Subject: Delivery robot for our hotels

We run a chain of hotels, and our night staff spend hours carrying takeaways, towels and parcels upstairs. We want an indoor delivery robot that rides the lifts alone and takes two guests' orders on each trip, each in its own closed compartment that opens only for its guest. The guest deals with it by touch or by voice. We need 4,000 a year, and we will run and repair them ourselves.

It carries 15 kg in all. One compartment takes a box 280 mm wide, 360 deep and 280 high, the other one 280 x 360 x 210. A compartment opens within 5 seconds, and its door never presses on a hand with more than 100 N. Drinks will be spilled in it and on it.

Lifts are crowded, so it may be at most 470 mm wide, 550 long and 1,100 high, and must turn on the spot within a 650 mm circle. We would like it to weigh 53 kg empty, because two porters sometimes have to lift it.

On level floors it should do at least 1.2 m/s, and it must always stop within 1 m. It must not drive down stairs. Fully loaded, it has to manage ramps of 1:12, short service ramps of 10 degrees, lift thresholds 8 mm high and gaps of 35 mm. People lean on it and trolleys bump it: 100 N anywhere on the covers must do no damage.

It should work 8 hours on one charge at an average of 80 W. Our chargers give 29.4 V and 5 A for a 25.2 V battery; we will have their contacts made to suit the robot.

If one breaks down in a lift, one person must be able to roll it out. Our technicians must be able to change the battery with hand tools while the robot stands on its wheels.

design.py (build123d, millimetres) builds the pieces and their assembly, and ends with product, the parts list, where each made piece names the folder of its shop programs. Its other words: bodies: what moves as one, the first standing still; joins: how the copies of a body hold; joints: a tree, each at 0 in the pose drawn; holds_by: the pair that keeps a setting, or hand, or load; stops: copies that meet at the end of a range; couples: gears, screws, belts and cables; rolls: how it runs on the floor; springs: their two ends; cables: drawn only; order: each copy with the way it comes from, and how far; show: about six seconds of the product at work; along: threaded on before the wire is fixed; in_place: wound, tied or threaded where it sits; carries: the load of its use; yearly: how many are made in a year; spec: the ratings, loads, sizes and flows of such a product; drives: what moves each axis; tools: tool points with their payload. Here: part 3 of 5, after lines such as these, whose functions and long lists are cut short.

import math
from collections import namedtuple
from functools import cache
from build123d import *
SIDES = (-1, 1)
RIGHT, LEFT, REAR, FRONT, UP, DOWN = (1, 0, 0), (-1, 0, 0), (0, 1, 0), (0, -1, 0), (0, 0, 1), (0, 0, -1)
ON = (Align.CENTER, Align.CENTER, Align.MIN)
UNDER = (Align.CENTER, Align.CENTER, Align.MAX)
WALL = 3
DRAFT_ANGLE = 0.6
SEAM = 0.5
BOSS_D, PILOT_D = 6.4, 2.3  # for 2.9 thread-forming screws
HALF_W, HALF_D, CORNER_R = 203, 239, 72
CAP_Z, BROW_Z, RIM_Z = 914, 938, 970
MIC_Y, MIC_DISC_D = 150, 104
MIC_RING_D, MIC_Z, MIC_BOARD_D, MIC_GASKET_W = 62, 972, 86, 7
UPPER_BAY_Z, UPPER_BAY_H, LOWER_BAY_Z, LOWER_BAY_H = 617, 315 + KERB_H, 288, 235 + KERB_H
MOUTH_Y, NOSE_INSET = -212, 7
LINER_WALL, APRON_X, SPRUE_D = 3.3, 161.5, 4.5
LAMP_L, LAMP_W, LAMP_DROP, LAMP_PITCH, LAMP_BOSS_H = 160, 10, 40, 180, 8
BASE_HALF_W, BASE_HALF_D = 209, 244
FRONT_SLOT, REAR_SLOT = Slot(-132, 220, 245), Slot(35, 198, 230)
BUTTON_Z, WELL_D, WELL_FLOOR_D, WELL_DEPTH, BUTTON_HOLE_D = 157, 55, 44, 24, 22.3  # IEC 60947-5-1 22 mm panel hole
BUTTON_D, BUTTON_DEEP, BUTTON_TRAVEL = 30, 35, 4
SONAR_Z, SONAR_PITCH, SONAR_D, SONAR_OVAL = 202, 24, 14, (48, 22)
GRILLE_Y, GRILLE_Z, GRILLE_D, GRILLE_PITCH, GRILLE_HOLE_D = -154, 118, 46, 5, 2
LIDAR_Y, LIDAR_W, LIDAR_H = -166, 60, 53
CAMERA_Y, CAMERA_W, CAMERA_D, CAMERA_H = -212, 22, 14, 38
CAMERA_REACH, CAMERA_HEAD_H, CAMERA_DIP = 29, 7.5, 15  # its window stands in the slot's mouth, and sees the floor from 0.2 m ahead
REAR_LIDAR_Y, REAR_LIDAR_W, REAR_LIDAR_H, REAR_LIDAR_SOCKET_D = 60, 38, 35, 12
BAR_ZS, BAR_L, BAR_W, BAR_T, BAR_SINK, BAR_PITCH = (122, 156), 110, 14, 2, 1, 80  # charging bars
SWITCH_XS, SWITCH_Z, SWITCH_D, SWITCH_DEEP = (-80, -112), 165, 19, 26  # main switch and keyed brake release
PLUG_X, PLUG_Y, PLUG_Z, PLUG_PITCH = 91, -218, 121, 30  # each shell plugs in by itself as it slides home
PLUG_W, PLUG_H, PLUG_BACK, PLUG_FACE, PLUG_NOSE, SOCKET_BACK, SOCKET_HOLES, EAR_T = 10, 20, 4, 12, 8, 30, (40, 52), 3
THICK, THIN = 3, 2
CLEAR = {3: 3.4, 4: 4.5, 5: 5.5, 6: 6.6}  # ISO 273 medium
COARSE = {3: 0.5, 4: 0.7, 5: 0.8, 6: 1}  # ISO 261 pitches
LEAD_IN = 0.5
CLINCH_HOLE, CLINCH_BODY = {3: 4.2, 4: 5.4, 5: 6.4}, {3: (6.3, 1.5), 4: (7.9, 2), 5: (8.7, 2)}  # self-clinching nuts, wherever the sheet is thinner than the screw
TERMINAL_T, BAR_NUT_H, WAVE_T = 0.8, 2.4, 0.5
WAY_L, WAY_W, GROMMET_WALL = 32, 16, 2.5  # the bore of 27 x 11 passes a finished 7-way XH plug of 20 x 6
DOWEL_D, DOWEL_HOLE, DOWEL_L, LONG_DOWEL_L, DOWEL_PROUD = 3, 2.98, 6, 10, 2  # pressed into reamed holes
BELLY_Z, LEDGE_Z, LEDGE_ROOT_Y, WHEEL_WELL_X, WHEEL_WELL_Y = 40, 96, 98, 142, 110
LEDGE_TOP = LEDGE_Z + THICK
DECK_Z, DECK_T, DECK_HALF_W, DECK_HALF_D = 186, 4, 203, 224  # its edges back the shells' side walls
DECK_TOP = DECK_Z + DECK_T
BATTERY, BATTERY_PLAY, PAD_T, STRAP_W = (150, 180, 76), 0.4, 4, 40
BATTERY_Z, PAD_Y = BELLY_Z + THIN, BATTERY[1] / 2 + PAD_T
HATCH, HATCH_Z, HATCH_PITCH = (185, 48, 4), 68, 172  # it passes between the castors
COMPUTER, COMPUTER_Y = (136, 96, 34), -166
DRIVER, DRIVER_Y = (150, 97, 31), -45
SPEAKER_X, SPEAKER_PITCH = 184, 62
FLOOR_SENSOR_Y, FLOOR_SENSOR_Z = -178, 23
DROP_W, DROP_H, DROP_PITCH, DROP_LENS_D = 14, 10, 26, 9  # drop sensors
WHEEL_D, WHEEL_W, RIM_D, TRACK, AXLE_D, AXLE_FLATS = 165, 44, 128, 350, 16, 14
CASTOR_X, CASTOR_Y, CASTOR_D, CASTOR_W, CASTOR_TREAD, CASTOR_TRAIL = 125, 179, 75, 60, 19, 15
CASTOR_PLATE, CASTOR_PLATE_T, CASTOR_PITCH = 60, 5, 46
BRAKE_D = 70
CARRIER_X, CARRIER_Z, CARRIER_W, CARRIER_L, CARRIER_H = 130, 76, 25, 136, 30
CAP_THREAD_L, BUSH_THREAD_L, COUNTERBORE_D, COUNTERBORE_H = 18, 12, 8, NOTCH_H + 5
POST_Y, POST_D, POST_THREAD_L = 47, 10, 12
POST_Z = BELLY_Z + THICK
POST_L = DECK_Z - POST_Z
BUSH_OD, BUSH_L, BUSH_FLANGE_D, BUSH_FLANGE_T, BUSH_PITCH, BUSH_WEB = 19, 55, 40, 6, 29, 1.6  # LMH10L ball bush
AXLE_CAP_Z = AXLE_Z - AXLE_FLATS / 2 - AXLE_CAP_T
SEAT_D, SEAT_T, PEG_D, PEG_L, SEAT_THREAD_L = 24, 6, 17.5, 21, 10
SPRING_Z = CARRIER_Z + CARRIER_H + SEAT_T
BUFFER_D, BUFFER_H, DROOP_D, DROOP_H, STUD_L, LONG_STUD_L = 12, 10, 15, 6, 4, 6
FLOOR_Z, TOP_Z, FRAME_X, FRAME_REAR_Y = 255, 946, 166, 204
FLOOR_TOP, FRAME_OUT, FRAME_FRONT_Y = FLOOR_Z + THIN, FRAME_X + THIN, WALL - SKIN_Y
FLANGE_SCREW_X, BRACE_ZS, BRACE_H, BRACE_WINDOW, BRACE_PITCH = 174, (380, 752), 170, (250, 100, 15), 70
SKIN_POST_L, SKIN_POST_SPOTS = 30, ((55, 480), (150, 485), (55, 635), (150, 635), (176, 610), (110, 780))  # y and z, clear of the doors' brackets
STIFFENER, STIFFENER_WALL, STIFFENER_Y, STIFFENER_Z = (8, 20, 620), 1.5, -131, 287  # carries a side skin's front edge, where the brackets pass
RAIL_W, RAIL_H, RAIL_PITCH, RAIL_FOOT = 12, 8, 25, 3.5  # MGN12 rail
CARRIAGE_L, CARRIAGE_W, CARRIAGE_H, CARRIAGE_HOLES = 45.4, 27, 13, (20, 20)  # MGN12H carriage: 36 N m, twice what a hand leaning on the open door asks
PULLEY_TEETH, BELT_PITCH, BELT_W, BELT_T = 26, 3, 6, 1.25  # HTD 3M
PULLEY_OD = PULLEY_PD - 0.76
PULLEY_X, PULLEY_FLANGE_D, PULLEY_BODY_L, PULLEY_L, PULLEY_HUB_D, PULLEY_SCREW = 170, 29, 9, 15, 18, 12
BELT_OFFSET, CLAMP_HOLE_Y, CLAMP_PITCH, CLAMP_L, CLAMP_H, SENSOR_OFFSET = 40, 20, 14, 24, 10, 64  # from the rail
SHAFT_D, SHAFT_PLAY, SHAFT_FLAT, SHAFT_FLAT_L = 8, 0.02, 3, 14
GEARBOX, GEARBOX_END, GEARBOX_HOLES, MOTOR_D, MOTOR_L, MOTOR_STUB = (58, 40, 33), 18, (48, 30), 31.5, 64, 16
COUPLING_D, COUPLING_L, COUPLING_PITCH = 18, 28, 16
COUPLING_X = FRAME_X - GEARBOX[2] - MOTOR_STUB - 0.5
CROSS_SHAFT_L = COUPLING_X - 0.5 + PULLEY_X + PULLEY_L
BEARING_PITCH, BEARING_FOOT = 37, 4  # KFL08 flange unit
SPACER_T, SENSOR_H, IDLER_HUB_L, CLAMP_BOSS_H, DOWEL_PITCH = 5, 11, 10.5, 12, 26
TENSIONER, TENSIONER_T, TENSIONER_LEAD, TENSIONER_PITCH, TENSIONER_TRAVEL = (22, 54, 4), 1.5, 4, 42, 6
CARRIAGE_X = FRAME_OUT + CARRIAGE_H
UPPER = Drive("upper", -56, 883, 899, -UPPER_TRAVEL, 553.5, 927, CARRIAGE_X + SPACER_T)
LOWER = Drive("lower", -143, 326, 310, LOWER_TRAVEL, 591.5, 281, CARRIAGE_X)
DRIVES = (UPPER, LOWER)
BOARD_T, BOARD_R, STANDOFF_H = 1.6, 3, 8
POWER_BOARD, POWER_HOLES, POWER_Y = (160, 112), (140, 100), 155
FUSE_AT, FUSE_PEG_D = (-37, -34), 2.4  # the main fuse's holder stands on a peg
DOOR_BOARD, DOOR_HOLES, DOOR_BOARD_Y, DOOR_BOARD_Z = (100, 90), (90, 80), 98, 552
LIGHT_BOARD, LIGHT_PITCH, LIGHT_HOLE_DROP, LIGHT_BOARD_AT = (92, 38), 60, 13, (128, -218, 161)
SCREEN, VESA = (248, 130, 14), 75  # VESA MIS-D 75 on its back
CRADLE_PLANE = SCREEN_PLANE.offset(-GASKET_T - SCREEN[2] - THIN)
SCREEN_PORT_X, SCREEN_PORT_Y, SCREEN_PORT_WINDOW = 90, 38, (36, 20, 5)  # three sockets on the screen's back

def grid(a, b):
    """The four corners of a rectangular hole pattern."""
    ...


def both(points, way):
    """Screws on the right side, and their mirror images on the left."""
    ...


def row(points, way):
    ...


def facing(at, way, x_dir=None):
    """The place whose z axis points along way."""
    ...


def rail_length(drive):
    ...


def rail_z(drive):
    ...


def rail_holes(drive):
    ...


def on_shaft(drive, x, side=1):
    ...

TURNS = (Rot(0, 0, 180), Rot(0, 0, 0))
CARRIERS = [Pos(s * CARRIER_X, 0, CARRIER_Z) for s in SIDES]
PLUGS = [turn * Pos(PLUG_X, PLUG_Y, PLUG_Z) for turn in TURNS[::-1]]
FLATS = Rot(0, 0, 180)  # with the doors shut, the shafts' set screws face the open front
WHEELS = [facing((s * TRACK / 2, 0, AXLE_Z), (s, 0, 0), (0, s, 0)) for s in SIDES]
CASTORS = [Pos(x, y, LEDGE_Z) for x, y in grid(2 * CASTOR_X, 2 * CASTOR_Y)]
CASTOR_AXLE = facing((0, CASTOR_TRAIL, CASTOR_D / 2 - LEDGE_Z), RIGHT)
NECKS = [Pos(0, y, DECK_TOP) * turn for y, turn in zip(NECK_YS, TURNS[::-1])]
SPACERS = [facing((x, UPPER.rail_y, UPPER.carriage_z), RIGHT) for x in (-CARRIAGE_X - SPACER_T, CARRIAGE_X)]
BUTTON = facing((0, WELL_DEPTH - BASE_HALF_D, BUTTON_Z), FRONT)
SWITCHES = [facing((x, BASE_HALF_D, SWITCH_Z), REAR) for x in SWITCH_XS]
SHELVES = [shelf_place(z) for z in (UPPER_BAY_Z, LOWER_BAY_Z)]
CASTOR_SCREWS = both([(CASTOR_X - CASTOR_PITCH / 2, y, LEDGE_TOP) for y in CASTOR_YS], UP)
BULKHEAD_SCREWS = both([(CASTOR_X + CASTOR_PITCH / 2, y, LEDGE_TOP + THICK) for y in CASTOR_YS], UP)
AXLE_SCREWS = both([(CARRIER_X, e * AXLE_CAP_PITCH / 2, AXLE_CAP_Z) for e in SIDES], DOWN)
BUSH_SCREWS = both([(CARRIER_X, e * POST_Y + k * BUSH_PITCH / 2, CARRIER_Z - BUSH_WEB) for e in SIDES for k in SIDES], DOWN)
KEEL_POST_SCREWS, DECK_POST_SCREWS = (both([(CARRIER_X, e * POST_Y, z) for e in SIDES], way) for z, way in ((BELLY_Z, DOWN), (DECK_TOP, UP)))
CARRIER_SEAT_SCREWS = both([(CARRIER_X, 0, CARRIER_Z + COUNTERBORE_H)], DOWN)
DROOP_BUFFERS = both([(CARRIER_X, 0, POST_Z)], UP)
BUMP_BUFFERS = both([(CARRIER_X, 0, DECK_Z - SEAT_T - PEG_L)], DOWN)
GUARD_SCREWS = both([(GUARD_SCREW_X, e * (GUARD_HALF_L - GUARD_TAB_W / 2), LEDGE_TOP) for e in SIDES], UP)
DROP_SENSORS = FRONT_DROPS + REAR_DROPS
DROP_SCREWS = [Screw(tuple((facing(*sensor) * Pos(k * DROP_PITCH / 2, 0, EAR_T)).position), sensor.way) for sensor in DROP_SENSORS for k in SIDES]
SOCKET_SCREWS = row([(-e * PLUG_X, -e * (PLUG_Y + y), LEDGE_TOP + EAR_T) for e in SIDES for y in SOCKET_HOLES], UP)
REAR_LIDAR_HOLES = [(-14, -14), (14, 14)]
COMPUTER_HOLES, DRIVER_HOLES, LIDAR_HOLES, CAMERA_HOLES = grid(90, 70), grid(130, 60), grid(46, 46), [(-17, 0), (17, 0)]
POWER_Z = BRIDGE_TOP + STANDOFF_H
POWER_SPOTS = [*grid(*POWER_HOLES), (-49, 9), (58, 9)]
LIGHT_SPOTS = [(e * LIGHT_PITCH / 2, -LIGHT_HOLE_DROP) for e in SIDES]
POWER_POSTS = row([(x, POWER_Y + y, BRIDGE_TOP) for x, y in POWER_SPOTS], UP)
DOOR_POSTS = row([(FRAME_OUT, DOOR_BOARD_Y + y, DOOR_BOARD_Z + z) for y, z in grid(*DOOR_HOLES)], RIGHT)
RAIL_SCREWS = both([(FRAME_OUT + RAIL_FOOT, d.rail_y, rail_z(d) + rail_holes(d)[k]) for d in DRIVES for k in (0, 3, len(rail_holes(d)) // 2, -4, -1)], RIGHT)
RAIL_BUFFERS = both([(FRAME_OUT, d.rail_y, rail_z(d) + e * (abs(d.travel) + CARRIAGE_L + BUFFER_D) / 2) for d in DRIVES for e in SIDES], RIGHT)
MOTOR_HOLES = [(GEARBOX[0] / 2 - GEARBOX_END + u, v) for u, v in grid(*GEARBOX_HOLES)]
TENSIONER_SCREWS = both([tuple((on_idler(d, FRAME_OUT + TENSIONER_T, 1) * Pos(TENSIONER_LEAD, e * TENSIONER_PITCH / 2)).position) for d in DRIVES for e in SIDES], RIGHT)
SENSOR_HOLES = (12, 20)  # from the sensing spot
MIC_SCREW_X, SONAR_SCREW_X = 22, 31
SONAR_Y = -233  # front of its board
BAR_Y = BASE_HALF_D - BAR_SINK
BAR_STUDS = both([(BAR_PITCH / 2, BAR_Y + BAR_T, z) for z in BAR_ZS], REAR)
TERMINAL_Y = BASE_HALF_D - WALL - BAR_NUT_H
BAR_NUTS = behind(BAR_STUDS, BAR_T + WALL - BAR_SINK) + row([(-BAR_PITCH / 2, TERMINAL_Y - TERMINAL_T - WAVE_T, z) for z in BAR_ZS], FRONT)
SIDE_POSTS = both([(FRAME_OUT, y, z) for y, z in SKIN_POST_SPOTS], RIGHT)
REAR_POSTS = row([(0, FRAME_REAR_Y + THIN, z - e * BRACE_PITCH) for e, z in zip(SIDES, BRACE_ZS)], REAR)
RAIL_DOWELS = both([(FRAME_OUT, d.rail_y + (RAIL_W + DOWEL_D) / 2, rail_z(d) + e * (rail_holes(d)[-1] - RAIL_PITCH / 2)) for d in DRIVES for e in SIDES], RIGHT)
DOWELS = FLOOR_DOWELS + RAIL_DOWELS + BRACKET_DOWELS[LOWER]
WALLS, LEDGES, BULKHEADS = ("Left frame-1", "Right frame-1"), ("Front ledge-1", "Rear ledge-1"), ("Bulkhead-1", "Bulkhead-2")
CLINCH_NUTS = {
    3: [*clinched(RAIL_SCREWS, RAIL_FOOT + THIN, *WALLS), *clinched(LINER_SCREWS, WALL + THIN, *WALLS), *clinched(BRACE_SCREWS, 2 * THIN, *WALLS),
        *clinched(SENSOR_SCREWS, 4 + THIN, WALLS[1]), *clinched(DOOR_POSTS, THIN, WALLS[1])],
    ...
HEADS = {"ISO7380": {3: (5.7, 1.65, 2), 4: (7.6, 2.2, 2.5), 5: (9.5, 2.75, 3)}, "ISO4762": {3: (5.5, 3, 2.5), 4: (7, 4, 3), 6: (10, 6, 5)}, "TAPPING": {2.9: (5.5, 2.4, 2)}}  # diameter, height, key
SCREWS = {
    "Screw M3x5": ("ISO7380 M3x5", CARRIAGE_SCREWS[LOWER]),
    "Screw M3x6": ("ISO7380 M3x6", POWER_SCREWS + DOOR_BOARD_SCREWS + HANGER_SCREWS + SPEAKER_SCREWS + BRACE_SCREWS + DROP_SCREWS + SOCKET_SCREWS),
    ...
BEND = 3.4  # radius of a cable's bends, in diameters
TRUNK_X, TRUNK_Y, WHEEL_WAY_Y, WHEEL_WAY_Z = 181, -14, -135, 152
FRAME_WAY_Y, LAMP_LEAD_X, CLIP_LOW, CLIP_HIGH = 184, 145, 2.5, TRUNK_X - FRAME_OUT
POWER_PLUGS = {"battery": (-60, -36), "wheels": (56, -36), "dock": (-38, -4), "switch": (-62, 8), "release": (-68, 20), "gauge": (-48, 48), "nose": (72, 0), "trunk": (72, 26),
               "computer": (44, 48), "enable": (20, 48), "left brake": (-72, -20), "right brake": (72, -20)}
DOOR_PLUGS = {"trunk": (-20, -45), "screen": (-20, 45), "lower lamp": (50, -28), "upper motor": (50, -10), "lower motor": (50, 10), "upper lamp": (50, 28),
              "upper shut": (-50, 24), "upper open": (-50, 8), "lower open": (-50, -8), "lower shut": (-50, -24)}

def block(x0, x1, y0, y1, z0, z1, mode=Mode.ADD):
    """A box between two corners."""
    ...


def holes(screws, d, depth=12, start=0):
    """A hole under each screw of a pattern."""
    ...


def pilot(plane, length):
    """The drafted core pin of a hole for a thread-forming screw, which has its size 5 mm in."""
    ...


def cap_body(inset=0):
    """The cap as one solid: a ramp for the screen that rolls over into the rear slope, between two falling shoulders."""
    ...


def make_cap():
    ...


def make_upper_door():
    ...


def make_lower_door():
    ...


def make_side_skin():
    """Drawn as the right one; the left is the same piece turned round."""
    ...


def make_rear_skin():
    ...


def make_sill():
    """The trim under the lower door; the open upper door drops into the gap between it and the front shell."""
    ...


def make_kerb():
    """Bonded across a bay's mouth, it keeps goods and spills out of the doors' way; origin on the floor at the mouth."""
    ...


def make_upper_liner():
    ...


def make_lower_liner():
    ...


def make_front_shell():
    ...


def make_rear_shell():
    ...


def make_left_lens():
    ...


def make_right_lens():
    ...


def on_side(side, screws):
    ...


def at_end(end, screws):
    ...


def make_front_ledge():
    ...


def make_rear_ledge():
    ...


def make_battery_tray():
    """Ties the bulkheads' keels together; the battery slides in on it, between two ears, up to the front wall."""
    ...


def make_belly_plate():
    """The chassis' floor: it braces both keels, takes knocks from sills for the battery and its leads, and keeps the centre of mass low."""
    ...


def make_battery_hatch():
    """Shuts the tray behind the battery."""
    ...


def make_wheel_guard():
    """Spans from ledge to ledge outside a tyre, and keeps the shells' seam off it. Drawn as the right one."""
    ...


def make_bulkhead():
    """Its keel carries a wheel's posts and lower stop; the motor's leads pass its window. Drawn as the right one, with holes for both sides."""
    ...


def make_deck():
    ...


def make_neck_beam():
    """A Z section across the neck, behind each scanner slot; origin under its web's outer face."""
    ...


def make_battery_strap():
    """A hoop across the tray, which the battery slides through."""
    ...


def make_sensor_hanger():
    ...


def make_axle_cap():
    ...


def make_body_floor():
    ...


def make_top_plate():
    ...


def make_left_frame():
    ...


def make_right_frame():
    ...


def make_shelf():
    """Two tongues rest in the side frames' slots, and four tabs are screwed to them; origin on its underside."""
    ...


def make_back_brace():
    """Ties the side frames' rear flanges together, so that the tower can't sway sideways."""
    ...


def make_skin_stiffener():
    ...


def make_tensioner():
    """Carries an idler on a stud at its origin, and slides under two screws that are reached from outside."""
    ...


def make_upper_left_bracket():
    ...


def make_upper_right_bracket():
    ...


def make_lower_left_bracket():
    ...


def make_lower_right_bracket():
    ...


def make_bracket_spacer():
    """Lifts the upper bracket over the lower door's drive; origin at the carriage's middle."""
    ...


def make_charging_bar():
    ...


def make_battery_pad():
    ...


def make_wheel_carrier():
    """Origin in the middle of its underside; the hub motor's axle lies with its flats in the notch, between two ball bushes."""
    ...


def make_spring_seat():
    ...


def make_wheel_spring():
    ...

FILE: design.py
def shaft(z0, z1, d):
    """A shaft along z with a lead-in and a set-screw flat at each end."""
    with BuildPart() as bar:
        with Locations((0, 0, z0)):
            Cylinder(d / 2, z1 - z0, align=ON)
        chamfer(bar.edges().filter_by(GeomType.CIRCLE), LEAD_IN)
        for a, b in ((z0, z0 + SHAFT_FLAT_L), (z1 - SHAFT_FLAT_L, z1)):
            block(SHAFT_FLAT, d, -d, d, a, b, Mode.SUBTRACT)
    return bar.part


def make_cross_shaft():
    return shaft(0, CROSS_SHAFT_L, SHAFT_D)  # bright bar, h9


def make_coupling():
    with BuildPart() as coupling:
        Cylinder(COUPLING_D / 2, COUPLING_L)
        Hole((SHAFT_D + SHAFT_PLAY) / 2)
        chamfer(coupling.edges().filter_by(GeomType.CIRCLE), LEAD_IN)
        holes(row([(COUPLING_D / 2, 0, e * COUPLING_PITCH / 2) for e in SIDES], RIGHT), 4, COUPLING_D / 2)
    return coupling.part


def make_belt_clamp():
    """Its slot takes seven teeth of the endless belt; origin on the face that meets the bracket, between the screws."""
    land = BELT_OFFSET - PULLEY_OD / 2 - CLAMP_HOLE_Y
    with BuildPart() as clamp:
        with BuildSketch():
            with Locations((-4, 0)):
                RectangleRounded(land + 8, CLAMP_L, 1.5, align=(Align.MIN, Align.CENTER))
        extrude(amount=WALL, taper=1)
        with BuildSketch(Plane.XY.offset(WALL)):
            with Locations((land, 0)):
                RectangleRounded(7, CLAMP_L - 1, 1)
        extrude(amount=CLAMP_H - WALL, taper=1)
        with BuildSketch(Plane.XY.offset(WALL)):  # the side frame backs these bosses while the screws are started
            with Locations(*[(1, e * CLAMP_PITCH / 2) for e in SIDES]):
                RectangleRounded(BOSS_D + 2, BOSS_D - 0.4, 2)
        extrude(amount=CLAMP_BOSS_H - WALL, taper=1)
        with BuildSketch(Plane.XY.offset(WALL)):
            with Locations((land, 0)):
                Rectangle(BELT_T, 2 * CLAMP_L, align=(Align.MAX, Align.CENTER))
                with GridLocations(0, BELT_PITCH, 1, 7):
                    SlotOverall(2.4, 1.8)
        extrude(amount=CLAMP_H, mode=Mode.SUBTRACT)
        add([pilot(Plane((0, e * CLAMP_PITCH / 2, 0)), CLAMP_BOSS_H) for e in SIDES], mode=Mode.SUBTRACT)
    return clamp.part


# Circuit boards

def board(size, spots):
    with BuildPart() as laminate:
        with BuildSketch():
            RectangleRounded(*size, BOARD_R)
            with Locations(*spots):
                Circle(1.6, mode=Mode.SUBTRACT)
        extrude(amount=BOARD_T)
    return laminate.part


def make_power_board():
    with BuildPart() as laminate:
        add(board(POWER_BOARD, POWER_SPOTS))
        with Locations(FUSE_AT):
            Hole(FUSE_PEG_D / 2)
    return laminate.part


def make_door_board():
    return board(DOOR_BOARD, grid(*DOOR_HOLES))


def make_light_board():
    return board(LIGHT_BOARD, LIGHT_SPOTS)


# Bought units, drawn to their outer sizes

def tapped(spots, z, way):
    """A unit's threaded holes, as a pattern in its own coordinates."""
    return row([(x, y, z) for x, y in spots], way)


CASTOR_TAPS = tapped(grid(CASTOR_PITCH, CASTOR_PITCH), 0, UP)
MOTOR_TAPS = tapped(MOTOR_HOLES, 0, UP)
COMPUTER_TAPS = tapped(COMPUTER_HOLES, 0, DOWN)
DRIVER_TAPS = tapped(DRIVER_HOLES, 0, UP)
LIDAR_TAPS = tapped(LIDAR_HOLES, 0, DOWN)
REAR_LIDAR_TAPS = tapped(REAR_LIDAR_HOLES, 0, DOWN)
POST_TAPS = tapped([(0, 0)], 0, DOWN) + tapped([(0, 0)], POST_L, UP)
CAMERA_TAPS = tapped(CAMERA_HOLES, 0, DOWN)
SCREEN_TAPS = tapped(grid(VESA, VESA), -SCREEN[2], DOWN)
PULLEY_TAP = row([(PULLEY_HUB_D / 2, 0, PULLEY_SCREW)], RIGHT)
RING_TAP = row([(7, 0, 15)], RIGHT)
TAP_L = 7


def make_hub_stator():
    """The fixed axle with its wound core and its brake; z points outward from the wheel's middle, and y up."""
    end = CARRIER_X - CARRIER_W / 2 - TRACK / 2
    with BuildPart() as stator:
        with Locations((0, 0, end)):
            Cylinder(AXLE_D / 2, 18 - end, align=ON)
        for s in SIDES:
            block(-AXLE_D, AXLE_D, s * AXLE_FLATS / 2, s * AXLE_D, end, end + CARRIER_W, Mode.SUBTRACT)
        with BuildSketch(Plane.XY.offset(end + CARRIER_W + 1)):
            Circle(BRAKE_D / 2)
        extrude(amount=10)
        block(-5, 5, -6, 6, end - 7, end)  # potted cable exit
        with BuildSketch():
            Circle(55)
            with PolarLocations(50, 27):
                Rectangle(30, 3, mode=Mode.SUBTRACT)
        extrude(amount=12, both=True)
    return stator.part


def make_hub_rotor():
    with BuildPart() as rotor:
        Cylinder(RIM_D / 2, WHEEL_W - 2)
        chamfer(rotor.edges().filter_by(GeomType.CIRCLE), 2)
        with BuildSketch(Plane.XY.offset(WHEEL_W / 2 - 1)):  # the closed cover
            Circle(RIM_D / 2 - 8)
            Circle(20, mode=Mode.SUBTRACT)
        extrude(amount=-2, mode=Mode.SUBTRACT)
        Cylinder(55.6, 26, mode=Mode.SUBTRACT)
        with Locations((0, 0, 18.1)):
            Cylinder(AXLE_D / 2 + 0.03, WHEEL_W, align=UNDER, mode=Mode.SUBTRACT)
    return rotor.part


def make_tyre():
    with BuildPart() as tyre:
        Cylinder(WHEEL_D / 2, WHEEL_W)
        fillet(tyre.edges().filter_by(GeomType.CIRCLE), 9)
        Hole(RIM_D / 2)
    return tyre.part

def make_castor_plate():
    with BuildPart() as plate:
        with BuildSketch():
            RectangleRounded(CASTOR_PLATE, CASTOR_PLATE, 5)
        extrude(amount=-CASTOR_PLATE_T)
        Cylinder(21, 11, align=UNDER)  # ball race
        Cylinder(5, 32, align=UNDER)
        holes(CASTOR_TAPS, 5, CASTOR_PLATE_T)
    return plate.part


def make_castor_fork():
    axle = (CASTOR_TRAIL, CASTOR_D / 2 - LEDGE_Z)
    with BuildPart() as fork:
        with BuildSketch(Plane.YZ):
            with Locations(axle):
                Circle(CASTOR_D / 2 - 6)
            Polygon((-14, -14), (-10, -52), axle, (44, -33), (16, -14), align=None)
            with Locations(axle):
                Circle(4.05, mode=Mode.SUBTRACT)
        extrude(amount=CASTOR_W / 2 - CASTOR_TREAD - 0.3, both=True)
        with Locations((0, 0, -11.1)):
            Cylinder(20, 7, align=UNDER)
        Cylinder(5.05, 32.1, align=UNDER, mode=Mode.SUBTRACT)
    return fork.part


def make_castor_wheels():
    with BuildPart() as wheels:
        with Locations(*[(0, 0, s * (CASTOR_W - CASTOR_TREAD) / 2) for s in SIDES]):
            Cylinder(CASTOR_D / 2, CASTOR_TREAD)
        Cylinder(4, CASTOR_W - 8)
        fillet([e for e in wheels.edges().filter_by(GeomType.CIRCLE) if e.radius > 5], 5)
        with Locations(*[(0, 0, s * CASTOR_W / 2) for s in SIDES]):
            Cylinder(CASTOR_D / 2 - 11, 3, mode=Mode.SUBTRACT)
    return wheels.part


def make_ball_bush():
    """Its oval flange lies under z = 0."""
    with BuildPart() as bush:
        with BuildSketch():
            Circle(BUSH_FLANGE_D / 2)
            Rectangle(CARRIER_W, BUSH_FLANGE_D + 2, mode=Mode.INTERSECT)
        extrude(amount=-BUSH_FLANGE_T)
        Cylinder(BUSH_OD / 2 - 0.01, BUSH_L - BUSH_FLANGE_T, align=ON)
        Hole(POST_D / 2 + 0.02)
        with Locations(*[facing((0, e * BUSH_PITCH / 2, -BUSH_FLANGE_T), DOWN) for e in SIDES]):
            CounterBoreHole(CLEAR[4] / 2, COUNTERBORE_D / 2, BUSH_FLANGE_T - BUSH_WEB)
    return bush.part


def make_guide_post():
    with BuildPart() as post:
        Cylinder(POST_D / 2, POST_L, align=ON)
        chamfer(post.edges().filter_by(GeomType.CIRCLE), LEAD_IN)
        holes(POST_TAPS, 5, POST_THREAD_L)
    return post.part


def buffer(d, height, stud_length):
    with BuildPart() as rubber:
        Cylinder(d / 2, height, align=ON)
        fillet(rubber.edges().sort_by(Axis.Z)[-1], 1.5)
        Cylinder(2, stud_length, align=UNDER)
    return rubber.part


def grommet(panel):
    with BuildPart() as ring:
        for z, grow in ((-panel - 3, -1), (-panel, 2)):  # the lip that is pushed through
            with BuildSketch(Plane.XY.offset(z)):
                SlotOverall(WAY_L + grow, WAY_W + grow, rotation=90)
        loft(ruled=True)
        for z, height, grow, mode in ((-panel, panel, 0, Mode.ADD), (0, 2, 4, Mode.ADD), (2, -panel - 5, -2 * GROMMET_WALL, Mode.SUBTRACT)):
            with BuildSketch(Plane.XY.offset(z)):
                SlotOverall(WAY_L + grow, WAY_W + grow, rotation=90)
            extrude(amount=height, mode=mode)
    return ring.part


def rail(drive):
    """Runs along y, with its underside on z = 0."""
    with BuildPart() as bar:
        Box(RAIL_W, rail_length(drive), RAIL_H, align=ON)
        with Locations(*[(s * RAIL_W / 2, 0, 5) for s in SIDES]):
            Cylinder(1, rail_length(drive), rotation=(90, 0, 0), mode=Mode.SUBTRACT)
        with Locations(*[(0, y, RAIL_H) for y in rail_holes(drive)]):
            CounterBoreHole(1.75, 3, RAIL_H - RAIL_FOOT)
    return bar.part


CARRIAGE_TAPS = tapped(grid(*CARRIAGE_HOLES[::-1]), CARRIAGE_H, UP)


def make_carriage():
    with BuildPart() as carriage:
        block(-CARRIAGE_W / 2, CARRIAGE_W / 2, -16.2, 16.2, 3, CARRIAGE_H)
        block(-13, 13, -CARRIAGE_L / 2, CARRIAGE_L / 2, 3, CARRIAGE_H - 0.5)  # end caps
        Box(RAIL_W + 0.1, CARRIAGE_L, RAIL_H + 0.05, align=ON, mode=Mode.SUBTRACT)
        with Locations(*[(s * RAIL_W / 2, 0, 5) for s in SIDES]):  # the rows of balls
            Cylinder(0.95, CARRIAGE_L, rotation=(90, 0, 0))
        holes(CARRIAGE_TAPS, 3, 3.5)
    return carriage.part


def make_door_motor():
    """Its mounting face lies on z = 0, and the motor with its encoder along +x."""
    with BuildPart() as motor:
        with BuildSketch():
            with Locations((GEARBOX[0] / 2 - GEARBOX_END, 0)):
                RectangleRounded(*GEARBOX[:2], 3)
        extrude(amount=-GEARBOX[2])
        with Locations(facing((GEARBOX[0] - GEARBOX_END, 0, -GEARBOX[2] / 2), RIGHT)):
            Cylinder(MOTOR_D / 2, MOTOR_L, align=ON)
        Cylinder(6.8, 1.5, align=ON)  # pilot
        Hole(SHAFT_D / 2 + 0.03)
        holes(MOTOR_TAPS, 4, TAP_L)
    return motor.part


def make_door_motor_shaft():
    return shaft(-GEARBOX[2] - MOTOR_STUB, PULLEY_X + PULLEY_L - FRAME_X, SHAFT_D)


def pulley_body():
    """The toothed wheel between its two flanges."""
    with BuildSketch(mode=Mode.PRIVATE) as teeth:
        Circle(PULLEY_OD / 2)
        with PolarLocations(PULLEY_OD / 2 - 0.3, PULLEY_TEETH):
            Circle(0.95, mode=Mode.SUBTRACT)
    extrude(teeth.sketch, amount=PULLEY_BODY_L)
    for z in (0, PULLEY_BODY_L - 1):
        add(Solid.make_cylinder(PULLEY_FLANGE_D / 2, 1, Plane.XY.offset(z)))


def make_pulley():
    with BuildPart() as pulley:
        pulley_body()
        Cylinder(PULLEY_HUB_D / 2, PULLEY_L, align=ON)
        Hole((SHAFT_D + SHAFT_PLAY) / 2)
        holes(PULLEY_TAP, 4, PULLEY_HUB_D / 2)
    return pulley.part


def make_idler():
    with BuildPart() as idler:
        pulley_body()
        Hole(5.03)
    return idler.part


def make_idler_hub():
    """The inner rings of the idler's bearings, with their spacers."""
    with BuildPart() as hub:
        Cylinder(5, IDLER_HUB_L, align=ON)
        Cylinder(6.5, PULLEY_X - FRAME_OUT - TENSIONER_T - 0.1, align=ON)
        with Locations((0, 0, IDLER_HUB_L)):
            Cylinder(6.5, 0.9, align=UNDER)
        Hole(2.55)
    return hub.part


def belt_length(drive):
    return 2 * abs(drive.idler_z - drive.shaft_z) + PULLEY_TEETH * BELT_PITCH


def belt(drive):
    """Round the drive pulley at the origin and the idler along y."""
    span = drive.idler_z - drive.shaft_z
    with BuildPart() as band:
        with BuildSketch():
            with Locations((0, span / 2)):
                SlotCenterToCenter(abs(span), PULLEY_OD + 2 * BELT_T, rotation=90)
                SlotCenterToCenter(abs(span), PULLEY_OD, rotation=90, mode=Mode.SUBTRACT)
        extrude(amount=BELT_W / 2, both=True)
    return band.part


def make_bearing_housing():
    with BuildPart() as housing:
        with BuildSketch():
            SlotCenterToCenter(BEARING_PITCH, 11)
            with GridLocations(BEARING_PITCH, 0, 2, 1):
                Circle(2.4, mode=Mode.SUBTRACT)
        extrude(amount=BEARING_FOOT)
        Cylinder(13.5, 11, align=ON)
        Hole(7.03)
    return housing.part


def make_bearing_ring():
    with BuildPart() as ring:
        with Locations((0, 0, 1)):
            Cylinder(7, 17, align=ON)
        Hole((SHAFT_D + SHAFT_PLAY) / 2)
        holes(RING_TAP, 3, 7)
    return ring.part


def make_end_sensor():
    """Its sensing spot lies over the origin, and its tail along +x."""
    with BuildPart() as sensor:
        block(-4, 7, -4, 4, 0, SENSOR_H)
        block(7, SENSOR_HOLES[1] + 5, -4, 4, 0, 4)
        with Locations(*[(x, 0) for x in SENSOR_HOLES]):
            Hole(1.6)
    return sensor.part


def make_battery():
    with BuildPart() as battery:
        Box(*BATTERY, align=ON)
        fillet(battery.edges(), 4)
    return battery.part


def make_computer():
    with BuildPart() as computer:
        with Locations(*COMPUTER_HOLES):
            Cylinder(6, 3, align=ON)
        with BuildSketch(Plane.XY.offset(3)):
            RectangleRounded(*COMPUTER[:2], 4)
        extrude(amount=COMPUTER[2] - 3)
        with Locations((0, 0, COMPUTER[2])):  # cooling fins
            with GridLocations(7, 0, 9, 1):
                Box(4, COMPUTER[1], 6, align=UNDER, mode=Mode.SUBTRACT)
        holes(COMPUTER_TAPS, 4, TAP_L)
    return computer.part


def make_wheel_driver():
    with BuildPart() as driver:
        with BuildSketch():
            RectangleRounded(*DRIVER[:2], 3)
        extrude(amount=-DRIVER[2])
        holes(DRIVER_TAPS, 4, TAP_L)
    return driver.part


def make_lidar():
    with BuildPart() as lidar:
        with BuildSketch():
            RectangleRounded(LIDAR_W, LIDAR_W, 4)
        extrude(amount=FRONT_SLOT.z0 - DECK_TOP - 1)
        Cylinder(LIDAR_W / 2 - 1, LIDAR_H, align=ON)
        fillet(lidar.edges().sort_by(Axis.Z)[-1], 2)
        holes(LIDAR_TAPS, 3, TAP_L)
    return lidar.part


def make_rear_lidar():
    with BuildPart() as lidar:
        with BuildSketch():
            RectangleRounded(REAR_LIDAR_W, REAR_LIDAR_W, 3)
        extrude(amount=REAR_LIDAR_H / 2)
        Cylinder(REAR_LIDAR_W / 2 - 1, REAR_LIDAR_H, align=ON)
        fillet(lidar.edges().sort_by(Axis.Z)[-1], 2)
        Cylinder(REAR_LIDAR_SOCKET_D / 2, DECK_T + 2, align=UNDER)
        holes(REAR_LIDAR_TAPS, 3, TAP_L)
    return lidar.part


def make_camera():
    """Its flat head reaches over the slot's floor, under the lidar's scan plane, and looks ahead and down."""
    with BuildPart() as camera:
        Box(CAMERA_W, CAMERA_D, CAMERA_H, align=ON)
        with BuildSketch(Plane.YZ):
            chin = CAMERA_H - CAMERA_HEAD_H
            Polygon((0, chin), (0, CAMERA_H), (-CAMERA_REACH, CAMERA_H), (CAMERA_HEAD_H * math.tan(math.radians(CAMERA_DIP)) - CAMERA_REACH, chin), align=None)
        extrude(amount=CAMERA_W / 2, both=True)
        Box(42, 10, 9, align=ON)
        holes(CAMERA_TAPS, 3, TAP_L)
    return camera.part


def make_drop_sensor():
    """Stands on a ledge, and looks down through it."""
    with BuildPart() as sensor:
        Box(DROP_W, DROP_W, DROP_H, align=ON)
        with BuildSketch():
            SlotCenterToCenter(DROP_PITCH, 8)
            with GridLocations(DROP_PITCH, 0, 2, 1):
                Circle(CLEAR[3] / 2, mode=Mode.SUBTRACT)
        extrude(amount=EAR_T)
        Cylinder(DROP_LENS_D / 2, THICK + 1, align=UNDER)
    return sensor.part


def make_shell_plug():
    """Origin between its ears, on the face that meets the bosses; it mates toward +y."""
    with BuildPart() as plug:
        block(-PLUG_W / 2, PLUG_W / 2, -PLUG_BACK, PLUG_FACE, -PLUG_H / 2, PLUG_H / 2)
        with BuildSketch(Plane.XZ.offset(-PLUG_FACE)):
            Rectangle(PLUG_W - 3, PLUG_H - 3)
        extrude(amount=-PLUG_NOSE)
        chamfer(plug.edges().group_by(Axis.Y)[-1], 2)
        with BuildSketch(Plane.XZ):
            SlotCenterToCenter(PLUG_PITCH, 8, rotation=90)
            with GridLocations(0, PLUG_PITCH, 1, 2):
                Circle(CLEAR[3] / 2, mode=Mode.SUBTRACT)
        extrude(amount=-EAR_T)
    return plug.part


def make_shell_socket():
    """Stands on a ledge; it has its plug's origin."""
    with BuildPart() as socket:
        foot, mouth = LEDGE_TOP - PLUG_Z, PLUG_FACE + SEAM
        block(-PLUG_W / 2, PLUG_W / 2, mouth, SOCKET_BACK, foot, PLUG_H / 2)
        block(-PLUG_W / 2, PLUG_W / 2, mouth, SOCKET_HOLES[1] + 5, foot, foot + EAR_T)
        with BuildSketch(Plane.XZ.offset(-mouth)):
            Rectangle(PLUG_W - 2.4, PLUG_H - 2.4)
        extrude(amount=-PLUG_NOSE, mode=Mode.SUBTRACT)
        with Locations(*[(0, y) for y in SOCKET_HOLES]):
            Hole(CLEAR[3] / 2)
    return socket.part


def make_sonar():
    with BuildPart() as sonar:
        Box(2 * SONAR_SCREW_X + 9, 20, BOARD_T, align=UNDER)
        Box(44, 16, 7, align=UNDER)
        with GridLocations(SONAR_PITCH, 0, 2, 1):
            Cylinder(SONAR_D / 2, BASE_HALF_D + SONAR_Y - 0.6, align=ON)
        with GridLocations(2 * SONAR_SCREW_X, 0, 2, 1):
            Hole(1.6)
    return sonar.part


FLOOR_SENSOR_TAPS = both([(8, 0, 26)], REAR)


def make_floor_sensor():
    """Origin under the face that meets its hanger."""
    with BuildPart() as sensor:
        block(-15, 15, -24, 0, 7, 33)
        block(-9, 9, -21, -3, 0, 7)
        fillet(sensor.edges().filter_by(Axis.Z), 3)
        holes(FLOOR_SENSOR_TAPS, 3, TAP_L)
    return sensor.part


def make_speaker():
    """A boxed speaker that sounds along +x."""
    with BuildPart() as speaker:
        block(-14, 18, -24, 24, 0, 2 * (GRILLE_Z - LEDGE_TOP) + 2)
        with BuildSketch():
            SlotCenterToCenter(SPEAKER_PITCH, 12, rotation=90)
            with GridLocations(0, SPEAKER_PITCH, 1, 2):
                Circle(CLEAR[3] / 2, mode=Mode.SUBTRACT)
        extrude(amount=3)
        with Locations(facing((18, 0, GRILLE_Z - LEDGE_TOP), RIGHT)):
            Cone(6, 17, 5, align=UNDER, mode=Mode.SUBTRACT)
    return speaker.part


def make_stop_button():
    with BuildPart() as body:
        Cylinder(14.5, 7, align=ON)
        Cylinder(11, BUTTON_DEEP, align=UNDER)
        Cylinder(8.1, 7, align=ON, mode=Mode.SUBTRACT)
    return body.part


def make_stop_head():
    with BuildPart() as head:
        with Locations((0, 0, WELL_DEPTH + 1)):
            Cylinder(BUTTON_D / 2, WELL_DEPTH - 6 - BUTTON_TRAVEL, align=UNDER)
            fillet(head.edges().sort_by(Axis.Z)[-1], 3)
            Cylinder(8, WELL_DEPTH + 1 - BUTTON_TRAVEL, align=UNDER)
    return head.part


def make_main_switch():
    with BuildPart() as switch:
        Cylinder(SWITCH_D / 2 + 2, 1, align=ON)
        Cylinder(SWITCH_D / 2, SWITCH_DEEP, align=UNDER)
        with BuildSketch():
            Circle(7.5)
            Circle(7, mode=Mode.SUBTRACT)
        extrude(amount=1, mode=Mode.SUBTRACT)
    return switch.part


def make_release_switch():
    """Drawn without the key, which the staff keep."""
    with BuildPart() as switch:
        add(make_main_switch())
        block(-1, 1, -4, 4, -15, 1, Mode.SUBTRACT)  # keyway
    return switch.part


def panel_nut(d):
    with BuildPart() as ring:
        with BuildSketch():
            RegularPolygon(d / 2 + 3, 6, major_radius=False)
            Circle(d / 2, mode=Mode.SUBTRACT)
        extrude(amount=5)
    return ring.part


def make_screen():
    with BuildPart() as screen:
        with BuildSketch():
            RectangleRounded(*SCREEN[:2], 4)
        extrude(amount=-SCREEN[2])
        holes(SCREEN_TAPS, 4, TAP_L)
    return screen.part


def make_microphones():
    with BuildPart() as array:
        Cylinder(MIC_BOARD_D / 2, BOARD_T, align=UNDER)
        Box(24, 30, 7, align=UNDER)
        with PolarLocations(MIC_RING_D / 2, 6, 30):
            Cylinder(3, 3, align=ON)
        with GridLocations(2 * MIC_SCREW_X, 0, 2, 1):
            Hole(1.6)
    return array.part


def make_microphone_membrane():
    """Lies in the cap's round field, and lets sound through but no liquid."""
    with BuildPart() as membrane:
        with Locations((0, MIC_Y, RIM_Z)):
            Cylinder(MIC_DISC_D / 2 - 1, 40, align=ON)
        add(cap_body(0.1), mode=Mode.INTERSECT)
        add(cap_body(0.5), mode=Mode.SUBTRACT)
    return membrane.part


def make_antenna():
    with BuildPart() as antenna:
        Cylinder(24, 13, align=ON)
        fillet(antenna.edges().sort_by(Axis.Z)[-1], 5)
    return antenna.part


def make_bay_lamp():
    """Its ears lie under z = 0, and its diffuser reaches along +z through the liner's back."""
    with BuildPart() as lamp:
        with BuildSketch():
            SlotCenterToCenter(LAMP_PITCH, 14)
            with GridLocations(LAMP_PITCH, 0, 2, 1):
                Circle(1.6, mode=Mode.SUBTRACT)
        extrude(amount=-2)
        with BuildSketch(Plane.XY.offset(-8)):
            SlotOverall(LAMP_L, LAMP_W)
        extrude(amount=8 + LAMP_BOSS_H + LINER_WALL)
    return lamp.part


# Standard parts

def hexagon(across, z0, z1, mode=Mode.ADD):
    with BuildSketch(Plane.XY.offset(z0), mode=Mode.PRIVATE) as outline:
        RegularPolygon(across / 2, 6, major_radius=False)
    extrude(outline.sketch, amount=z1 - z0, mode=mode)


@cache
def screw(name):
    """A screw by its name in SCREWS; origin under the head."""
    standard, size = SCREWS[name][0].split()
    d, length = (float(v) for v in size.lstrip("M").split("x"))
    head_d, head_h, key = HEADS[standard][d]
    with BuildPart() as part:
        Cylinder(head_d / 2, head_h, align=ON)
        fillet(part.edges().sort_by(Axis.Z)[-1], head_h * (0.1 if standard == "ISO4762" else 0.7))
        Cylinder(d / 2, length, align=UNDER)
        chamfer(part.edges().sort_by(Axis.Z)[0], d * (0.3 if standard == "TAPPING" else 0.12))
        hexagon(key, head_h * 0.4, head_h, Mode.SUBTRACT)
    return part.part


def set_screw(d, length):
    with BuildPart() as part:
        Cylinder(d / 2, length, align=UNDER)
        chamfer(part.edges().sort_by(Axis.Z)[0], 0.12 * d)
        hexagon(d / 2, -0.4 * length, 0, Mode.SUBTRACT)
    return part.part


def nut(d, across, height, collar=0):
    with BuildPart() as part:
        hexagon(across, 0, height)
        Cylinder(across / 2 - 0.25, height + collar, align=ON)
        Hole(d / 2)
    return part.part


def clinch_nut(d):
    with BuildPart() as part:
        Cylinder(CLINCH_BODY[d][0] / 2, CLINCH_BODY[d][1], align=ON)
        Cylinder(CLINCH_HOLE[d] / 2, 0.9, align=UNDER)
        Hole(d / 2)
    return part.part


def stud(d, length):
    with BuildPart() as part:
        Cylinder(d / 2, length, align=ON)
        chamfer(part.edges().sort_by(Axis.Z)[-1], 0.12 * d)
    return part.part


def dowel(length):
    with BuildPart() as part:
        Cylinder(DOWEL_D / 2, length, align=ON)
        chamfer(part.edges().filter_by(GeomType.CIRCLE), 0.3)
    return part.part


def make_wave_washer():
    with BuildPart() as part:
        Cylinder(3.5, WAVE_T, align=ON)
        Hole(1.6)
    return part.part


def make_skin_post():
    with BuildPart() as part:
        hexagon(8, 0, SKIN_POST_L)
        Cylinder(2, STUD_L, align=UNDER)
    return part.part


def cable_clip(height, bore):
    """Holds a cable that runs along x at a height over its foot."""
    with BuildPart() as part:
        Box(16, 16, 1, align=ON)
        Box(6, 3, height, align=ON)
        with Locations(facing((0, 0, height), RIGHT)):
            Cylinder(bore / 2 + 1, 6)
            Cylinder(bore / 2, 6, mode=Mode.SUBTRACT)
        block(-3, 3, -0.7, 0.7, height, height + bore, Mode.SUBTRACT)
    return part.part


def make_ring_terminal():
    with BuildPart() as part:
        Cylinder(4, TERMINAL_T, align=ON)
        block(0, 8, -2, 2, 0, TERMINAL_T)
        block(7, 15, -2.5, 2.5, 0, 5)  # crimp barrel
        Hole(1.6)
    return part.part


def make_standoff():
    with BuildPart() as part:
        hexagon(5.5, 0, STANDOFF_H)
        Cylinder(1.5, 6, align=UNDER)
        holes(tapped([(0, 0)], STANDOFF_H, UP), 3, 6)
    return part.part


# Names of the copies

def copies(piece, *numbers):
    return [f"{piece}-{n}" for n in numbers]


def named(screws):
    """The copies that stand at a screw pattern."""
    names = {s: f"{name}-{k}" for name, (_, pattern) in SCREWS.items() for k, s in enumerate(pattern, 1)}
    return [names[s] for s in screws]


def put(names, way=None, travel=40):
    step = {"put": [names] if isinstance(names, str) else names}
    return step | {"from": list(way), "travel": travel} if way else step


def drive_in(screws, travel=24, **more):
    """Steps that drive a pattern's screws, one for each way that they face."""
    return [put(named([s for s in screws if s.way == way]), way, travel) | more for way in dict.fromkeys(s.way for s in screws)]


def clinch(panel):
    """Steps that lay a panel down and press its nuts in, one for each way that they face."""
    ways = {f"Clinch nut M{d}-{k}": at.way for d, nuts in CLINCH_NUTS.items() for k, (at, host) in enumerate(nuts, 1) if host == panel}
    return [put(panel), *[put([name for name in ways if ways[name] == way], way) for way in dict.fromkeys(ways.values())]]


def dowels(pattern):
    return [f"Dowel-{DOWELS.index(s) + 1}" for s in pattern]


def group(name, steps, way, travel):
    """Steps that build a group aside and then put it in."""
    return [{"group": name, "steps": steps}, put("@" + name, way, travel)]


def female(pattern, d, depth=TAP_L, pitch=None):
    return [{"male": False, "d": d, "pitch": pitch or COARSE[d], "from": list(at), "to": list(Vector(at) - Vector(way) * depth)} for at, way in pattern]


def male(d, length, pitch=None):
    return [{"male": True, "d": d, "pitch": pitch or COARSE[d], "from": [0, 0, 0], "to": [0, 0, -length]}]


def cable(d, corners, finish="black rubber", first="frame"):
    """A cable along straight runs, with a bend of more than three diameters' radius at each corner."""
    points = [Vector(p) for p in corners]
    ways = [(b - a).normalized() for a, b in zip(points, points[1:])]
    through = [(first, points[0], ways[0])]
    for p, a, b in zip(points[1:], ways, ways[1:]):
        lead = BEND * d * math.tan(math.radians(a.get_angle(b)) / 2)
        through += [("frame", p - a * lead, a), ("frame", p + b * lead, b)]
    through.append(("frame", points[-1], ways[-1]))
    return {"d": d, "finish": finish, "through": [[body, list(p), list(way)] for body, p, way in through]}


def from_power(plug, z):
    """The first run of a cable, straight up from its socket on the power board."""
    x, y = POWER_PLUGS[plug]
    return [(x, POWER_Y + y, POWER_Z + BOARD_T), (x, POWER_Y + y, z)]


def to_plug(end, x, z, run=11):
    """The last run of a lead in the front (-1) or rear (1) shell, into the back of its plug."""
    return [(x - end * PLUG_X, end * (PLUG_BACK - PLUG_Y + k), PLUG_Z + z) for k in (run, 0)]


def to_socket(end, y, z):
    """The last run of a lead on the chassis, into the back of a shell's socket."""
    return [(-end * PLUG_X, v, PLUG_Z + z) for v in (y, -end * (PLUG_Y + SOCKET_BACK))]


def to_screen(k):
    """The last run of a cable, under the cradle and up into the left (-1), middle (0) or right (1) socket on the screen's back."""
    return [CRADLE_PLANE.from_local_coords((k * SCREEN_PORT_X, SCREEN_PORT_Y, z)) for z in (-17, THIN)]


def to_door(plug, run):
    """The last run of a cable, into its socket at the edge of the door board."""
    u, v = DOOR_PLUGS[plug]
    end = Vector(TRUNK_X, DOOR_BOARD_Y + u, DOOR_BOARD_Z + v)
    out = Vector(0, math.copysign(1, u), 0) if abs(u) == DOOR_BOARD[0] / 2 else Vector(0, 0, math.copysign(1, v))
    return [tuple(end + out * run), tuple(end - out * 6)]


def ledge_steps(n, end):
    return [*clinch(LEDGES[n - 1]), *[put([f"Castor plate-{k}", f"Castor fork-{k}", f"Castor wheels-{k}"], DOWN, 80) for k in (n, n + 2)],
            put(copies("Drop sensor", 2 * n - 1, 2 * n), at_end(end, DROP_SENSORS)[0].way), put(f"Shell socket-{n}", UP), *drive_in(at_end(end, CASTOR_SCREWS + DROP_SCREWS + SOCKET_SCREWS))]


def bulkhead_steps(n, side):
    return [*group(f"bulkhead {n}", [*clinch(f"Bulkhead-{n}"), put(f"Grommet 3-{n}", (side, 0, 0)), put(copies("Low cable clip", 5 + 2 * n, 6 + 2 * n), (-side, 0, 0)), put(f"Droop buffer-{n}", UP, 150)], UP, 150),
            *drive_in(at_end(-1, on_side(side, BULKHEAD_SCREWS)))]


def wheel_steps(n, side):
    way, pair = (side, 0, 0), (2 * n - 1, 2 * n)
    return [*group(f"wheel unit {n}", [put(f"Wheel carrier-{n}"), put(copies("Ball bush", *pair), DOWN, 60), put(f"Spring seat-{n}", UP), *drive_in(on_side(side, CARRIER_SEAT_SCREWS + BUSH_SCREWS), 45),
                                       put([f"Hub stator-{n}", f"Hub rotor-{n}", f"Tyre-{n}"], DOWN, 120), put(f"Axle cap-{n}", DOWN, 90), *drive_in(on_side(side, AXLE_SCREWS))], way, 110),
            put(copies("Guide post", *pair), UP, 150), *drive_in(on_side(side, KEEL_POST_SCREWS)),
            *group(f"guard {n}", clinch(f"Wheel guard-{n}"), way, 60), *drive_in(on_side(side, GUARD_SCREWS))]


def frame_steps(n, side):
    """What both side frames get on the bench: rails, buffers, skin posts and idlers. Copies count left, right; the upper door's first."""
    way = (side, 0, 0)
    return [put(dowels(on_side(side, RAIL_DOWELS)), way), put([f"Upper rail-{n}", f"Upper carriage-{n}"], way), put([f"Lower rail-{n}", f"Lower carriage-{n}"], way),
            *drive_in(on_side(side, RAIL_SCREWS), aside={f"Upper carriage-{n}": [0, 0, -RAIL_PITCH], f"Lower carriage-{n}": [0, 0, RAIL_PITCH]}),
            put(copies("Buffer", *range(4 * n - 3, 4 * n + 1)), way), put(copies("Skin post", *range(6 * n - 5, 6 * n + 1)), way),
            *[put(f"@idler {k}", way) for k in (n, n + 2)], *drive_in(on_side(side, TENSIONER_SCREWS))]


def shaft_steps(n):
    """One door's cross shaft, from its motor on the right to the pulley on the left."""
    return [{"put": [f"Coupling-{n}"], "path": [[-40, 0, 0], [0, 0, -15], [0, -260, 0]]}, put(f"Cross shaft-{n}", LEFT, 330), put(f"Pulley-{2 * n - 1}", LEFT), put(f"Pulley-{2 * n}", RIGHT),
            put([*copies("Set screw", *range(4 * n - 3, 4 * n + 1)), f"Ring screw-{n}"], FRONT, 230)]


def made(folder, material, finish, **more):
    return {"folder": folder, "material": material, "finish": finish, **more}


def bought(name, material, finish, grams, **more):
    return {"bought": name, "material": material, "finish": finish, "grams": grams, **more}


if __name__ == "__main__":
    side_skin, bulkhead, neck_beam, shelf, spacer, belt_clamp = make_side_skin(), make_bulkhead(), make_neck_beam(), make_shelf(), make_bracket_spacer(), make_belt_clamp()
    carrier, ball_bush, guide_post, axle_cap, wheel_guard = make_wheel_carrier(), make_ball_bush(), make_guide_post(), make_axle_cap(), make_wheel_guard()
    spring_seat, wheel_spring, small_buffer, droop_buffer = make_spring_seat(), make_wheel_spring(), buffer(BUFFER_D, BUFFER_H, STUD_L), buffer(DROOP_D, DROOP_H, LONG_STUD_L)
    hub_stator, hub_rotor, tyre = make_hub_stator(), make_hub_rotor(), make_tyre()
    castor_plate, castor_fork, castor_wheels = make_castor_plate(), make_castor_fork(), make_castor_wheels()
    upper_rail, lower_rail, carriage, upper_belt, lower_belt = rail(UPPER), rail(LOWER), make_carriage(), belt(UPPER), belt(LOWER)
    door_motor, motor_shaft, coupling, cross_shaft = make_door_motor(), make_door_motor_shaft(), make_coupling(), make_cross_shaft()
    pulley, idler, idler_hub, housing, ring, end_sensor = make_pulley(), make_idler(), make_idler_hub(), make_bearing_housing(), make_bearing_ring(), make_end_sensor()
    light_board, charging_bar, speaker, bay_lamp, grommets = make_light_board(), make_charging_bar(), make_speaker(), make_bay_lamp(), {t: grommet(t) for t in (THIN, THICK, DECK_T)}
    grub, ring_grub, idler_nut, bar_nut = set_screw(4, 5), set_screw(3, 3), nut(5, 8, 4.7, 1.5), nut(3, 5.5, 2.4)
    clinch_nuts, m4_nut, bar_stud, terminal, standoff = {d: clinch_nut(d) for d in CLINCH_NUTS}, nut(4, 7, 3.2), stud(3, 12), make_ring_terminal(), make_standoff()
    back_brace, tensioner, battery_pad, idler_stud = make_back_brace(), make_tensioner(), make_battery_pad(), stud(5, 20)
    kerb, stiffener, skin_post, short_dowel, long_dowel = make_kerb(), make_skin_stiffener(), make_skin_post(), dowel(DOWEL_L), dowel(LONG_DOWEL_L)
    drop_sensor, shell_plug, shell_socket, wave_washer = make_drop_sensor(), make_shell_plug(), make_shell_socket(), make_wave_washer()
    low_clip, high_clip = cable_clip(CLIP_LOW, 2.6), cable_clip(CLIP_HIGH, 7.2)

    assembly = Compound(children=[
        Location() * make_front_ledge(),  # Front ledge-1
        Location() * make_rear_ledge(),  # Rear ledge-1
        *[place * bulkhead for place in TURNS],  # Bulkhead
        Location() * make_deck(),  # Deck-1
        *[place * neck_beam for place in NECKS],  # Neck beam
        Location() * make_body_floor(),  # Body floor-1
        Location() * make_left_frame(),  # Left frame-1
        Location() * make_right_frame(),  # Right frame-1

        *[place * shelf for place in SHELVES],  # Shelf
        *[facing((0, FRAME_REAR_Y, z), REAR) * back_brace for z in BRACE_ZS],  # Back brace
        Location() * make_top_plate(),  # Top plate-1
        Location() * make_cap(),  # Cap-1
        Location() * make_upper_door(),  # Upper door-1
        Location() * make_lower_door(),  # Lower door-1
        *[place * side_skin for place in TURNS],  # Side skin
        *[Location((s * (HALF_W - WALL - STIFFENER[0] / 2), STIFFENER_Y, STIFFENER_Z)) * stiffener for s in SIDES],  # Skin stiffener
        *[facing(*s) * skin_post for s in SIDE_POSTS + REAR_POSTS],  # Skin post
        Location() * make_rear_skin(),  # Rear skin-1
        Location() * make_sill(),  # Sill-1
        Location() * make_upper_liner(),  # Upper liner-1
        Location() * make_lower_liner(),  # Lower liner-1
        *[Location((0, MOUTH_Y, z), (DRAFT_ANGLE, 0, 0)) * kerb for z in (UPPER_BAY_Z, LOWER_BAY_Z)],  # Kerb
        Location() * make_front_shell(),  # Front shell-1
        Location() * make_rear_shell(),  # Rear shell-1
        Location() * make_left_lens(),  # Left lens-1
        Location() * make_right_lens(),  # Right lens-1
        *[place * castor_plate for place in CASTORS],  # Castor plate
        *[place * castor_fork for place in CASTORS],  # Castor fork
        *[place * CASTOR_AXLE * castor_wheels for place in CASTORS],  # Castor wheels
        *[Location((x, y, POST_Z)) * guide_post for x, y in grid(2 * CARRIER_X, 2 * POST_Y)],  # Guide post
        *[place * carrier for place in CARRIERS],  # Wheel carrier
        *[place * Pos(0, e * POST_Y) * ball_bush for place in CARRIERS for e in SIDES],  # Ball bush
        *[Location((s * CARRIER_X, 0, AXLE_CAP_Z)) * axle_cap for s in SIDES],  # Axle cap
        *[place * wheel_guard for place in TURNS],  # Wheel guard
        *[place * hub_stator for place in WHEELS],  # Hub stator
        *[place * hub_rotor for place in WHEELS],  # Hub rotor
        *[place * tyre for place in WHEELS],  # Tyre
        *[facing((s * CARRIER_X, 0, z), way) * spring_seat for z, way in ((SPRING_Z - SEAT_T, UP), (DECK_Z, DOWN)) for s in SIDES],  # Spring seat
        *[Location((s * CARRIER_X, 0, SPRING_Z)) * wheel_spring for s in SIDES],  # Wheel spring
        *[facing(*s) * small_buffer for s in RAIL_BUFFERS + BUMP_BUFFERS],  # Buffer
        *[facing(*s) * droop_buffer for s in DROOP_BUFFERS],  # Droop buffer
        Location() * make_battery_tray(),  # Battery tray-1
        Location() * make_belly_plate(),  # Belly plate-1
        facing((0, PAD_Y, HATCH_Z), REAR) * make_battery_hatch(),  # Battery hatch-1
        *[facing((0, e * PAD_Y, HATCH_Z), (0, -e, 0), UP) * battery_pad for e in SIDES],  # Battery pad
        Location((0, 0, BATTERY_Z)) * make_battery(),  # Battery-1
        Location() * make_battery_strap(),  # Battery strap-1
        Location((0, COMPUTER_Y, LEDGE_TOP)) * make_computer(),  # Computer-1
        Location((0, DRIVER_Y, DECK_Z)) * make_wheel_driver(),  # Wheel driver-1
        Location((0, POWER_Y, POWER_Z)) * make_power_board(),  # Power board-1
        facing((FRAME_OUT + STANDOFF_H, DOOR_BOARD_Y, DOOR_BOARD_Z), RIGHT) * make_door_board(),  # Door board-1
        *[facing((s * LIGHT_BOARD_AT[0], LIGHT_BOARD_AT[1] + BOARD_T, LIGHT_BOARD_AT[2]), FRONT) * light_board for s in SIDES],  # Light board
        *[facing(*s) * standoff for s in POWER_POSTS + DOOR_POSTS],  # Standoff
        Location((0, LIDAR_Y, DECK_TOP)) * make_lidar(),  # Lidar-1
        Location((0, REAR_LIDAR_Y, DECK_TOP)) * make_rear_lidar(),  # Rear lidar-1
        *[facing(*s) * drop_sensor for s in DROP_SENSORS],  # Drop sensor
        *[place * shell_plug for place in PLUGS],  # Shell plug
        *[place * shell_socket for place in PLUGS],  # Shell socket
        Location((0, CAMERA_Y, DECK_TOP)) * make_camera(),  # Camera-1
        facing((0, SONAR_Y, SONAR_Z), FRONT) * make_sonar(),  # Sonar-1
        Location() * make_sensor_hanger(),  # Sensor hanger-1
        Location((0, FLOOR_SENSOR_Y, FLOOR_SENSOR_Z)) * make_floor_sensor(),  # Floor sensor-1
        *[Location((s * SPEAKER_X, GRILLE_Y, LEDGE_TOP)) * turn * speaker for s, turn in zip(SIDES, TURNS)],  # Speaker
        BUTTON * make_stop_button(),  # Stop button-1
        BUTTON * make_stop_head(),  # Stop head-1
        BUTTON * facing((0, 0, -WALL), DOWN) * panel_nut(22),  # Stop nut-1
        SWITCHES[0] * make_main_switch(),  # Main switch-1
        SWITCHES[0] * facing((0, 0, -WALL), DOWN) * panel_nut(SWITCH_D),  # Switch nut-1
        SWITCHES[1] * make_release_switch(),  # Release switch-1
        SWITCHES[1] * facing((0, 0, -WALL), DOWN) * panel_nut(SWITCH_D),  # Release nut-1
        *[facing((0, BAR_Y, z), REAR) * charging_bar for z in BAR_ZS],  # Charging bar
        *[facing(s.at, FRONT) * bar_stud for s in BAR_STUDS],  # Bar stud
        *[facing((-BAR_PITCH / 2, TERMINAL_Y, z), FRONT, LEFT) * terminal for z in BAR_ZS],  # Ring terminal
        *[facing((-BAR_PITCH / 2, TERMINAL_Y - TERMINAL_T, z), FRONT) * wave_washer for z in BAR_ZS],  # Wave washer
        *[facing(*s) * bar_nut for s in BAR_NUTS],  # Bar nut
        *[facing((s * FRAME_OUT, UPPER.rail_y, rail_z(UPPER)), (s, 0, 0)) * upper_rail for s in SIDES],  # Upper rail
        *[facing((s * FRAME_OUT, LOWER.rail_y, rail_z(LOWER)), (s, 0, 0)) * lower_rail for s in SIDES],  # Lower rail
        *[facing((s * FRAME_OUT, UPPER.rail_y, UPPER.carriage_z), (s, 0, 0)) * carriage for s in SIDES],  # Upper carriage
        *[facing((s * FRAME_OUT, LOWER.rail_y, LOWER.carriage_z), (s, 0, 0)) * carriage for s in SIDES],  # Lower carriage
        Location() * make_upper_left_bracket(),  # Upper left bracket-1
        Location() * make_upper_right_bracket(),  # Upper right bracket-1
        Location() * make_lower_left_bracket(),  # Lower left bracket-1
        Location() * make_lower_right_bracket(),  # Lower right bracket-1
        *[place * spacer for place in SPACERS],  # Bracket spacer
        *[facing((s * CARRIAGE_X, d.rail_y + CLAMP_HOLE_Y, d.clamp_z), (-s, 0, 0)) * belt_clamp for d in DRIVES for s in SIDES],  # Belt clamp
        *[on_shaft(d, FRAME_X) * door_motor for d in DRIVES],  # Door motor
        *[on_shaft(d, FRAME_X) * FLATS * motor_shaft for d in DRIVES],  # Door motor shaft
        *[on_shaft(d, COUPLING_X) * FLATS * coupling for d in DRIVES],  # Coupling
        *[on_shaft(d, -PULLEY_X - PULLEY_L) * FLATS * cross_shaft for d in DRIVES],  # Cross shaft
        *[on_shaft(d, -FRAME_X) * housing for d in DRIVES],  # Bearing housing
        *[on_shaft(d, -FRAME_X) * FLATS * ring for d in DRIVES],  # Bearing ring
        *[on_shaft(d, -FRAME_X) * FLATS * facing(*RING_TAP[0]) * ring_grub for d in DRIVES],  # Ring screw
        *[on_shaft(d, s * PULLEY_X, s) * FLATS * pulley for d in DRIVES for s in SIDES],  # Pulley
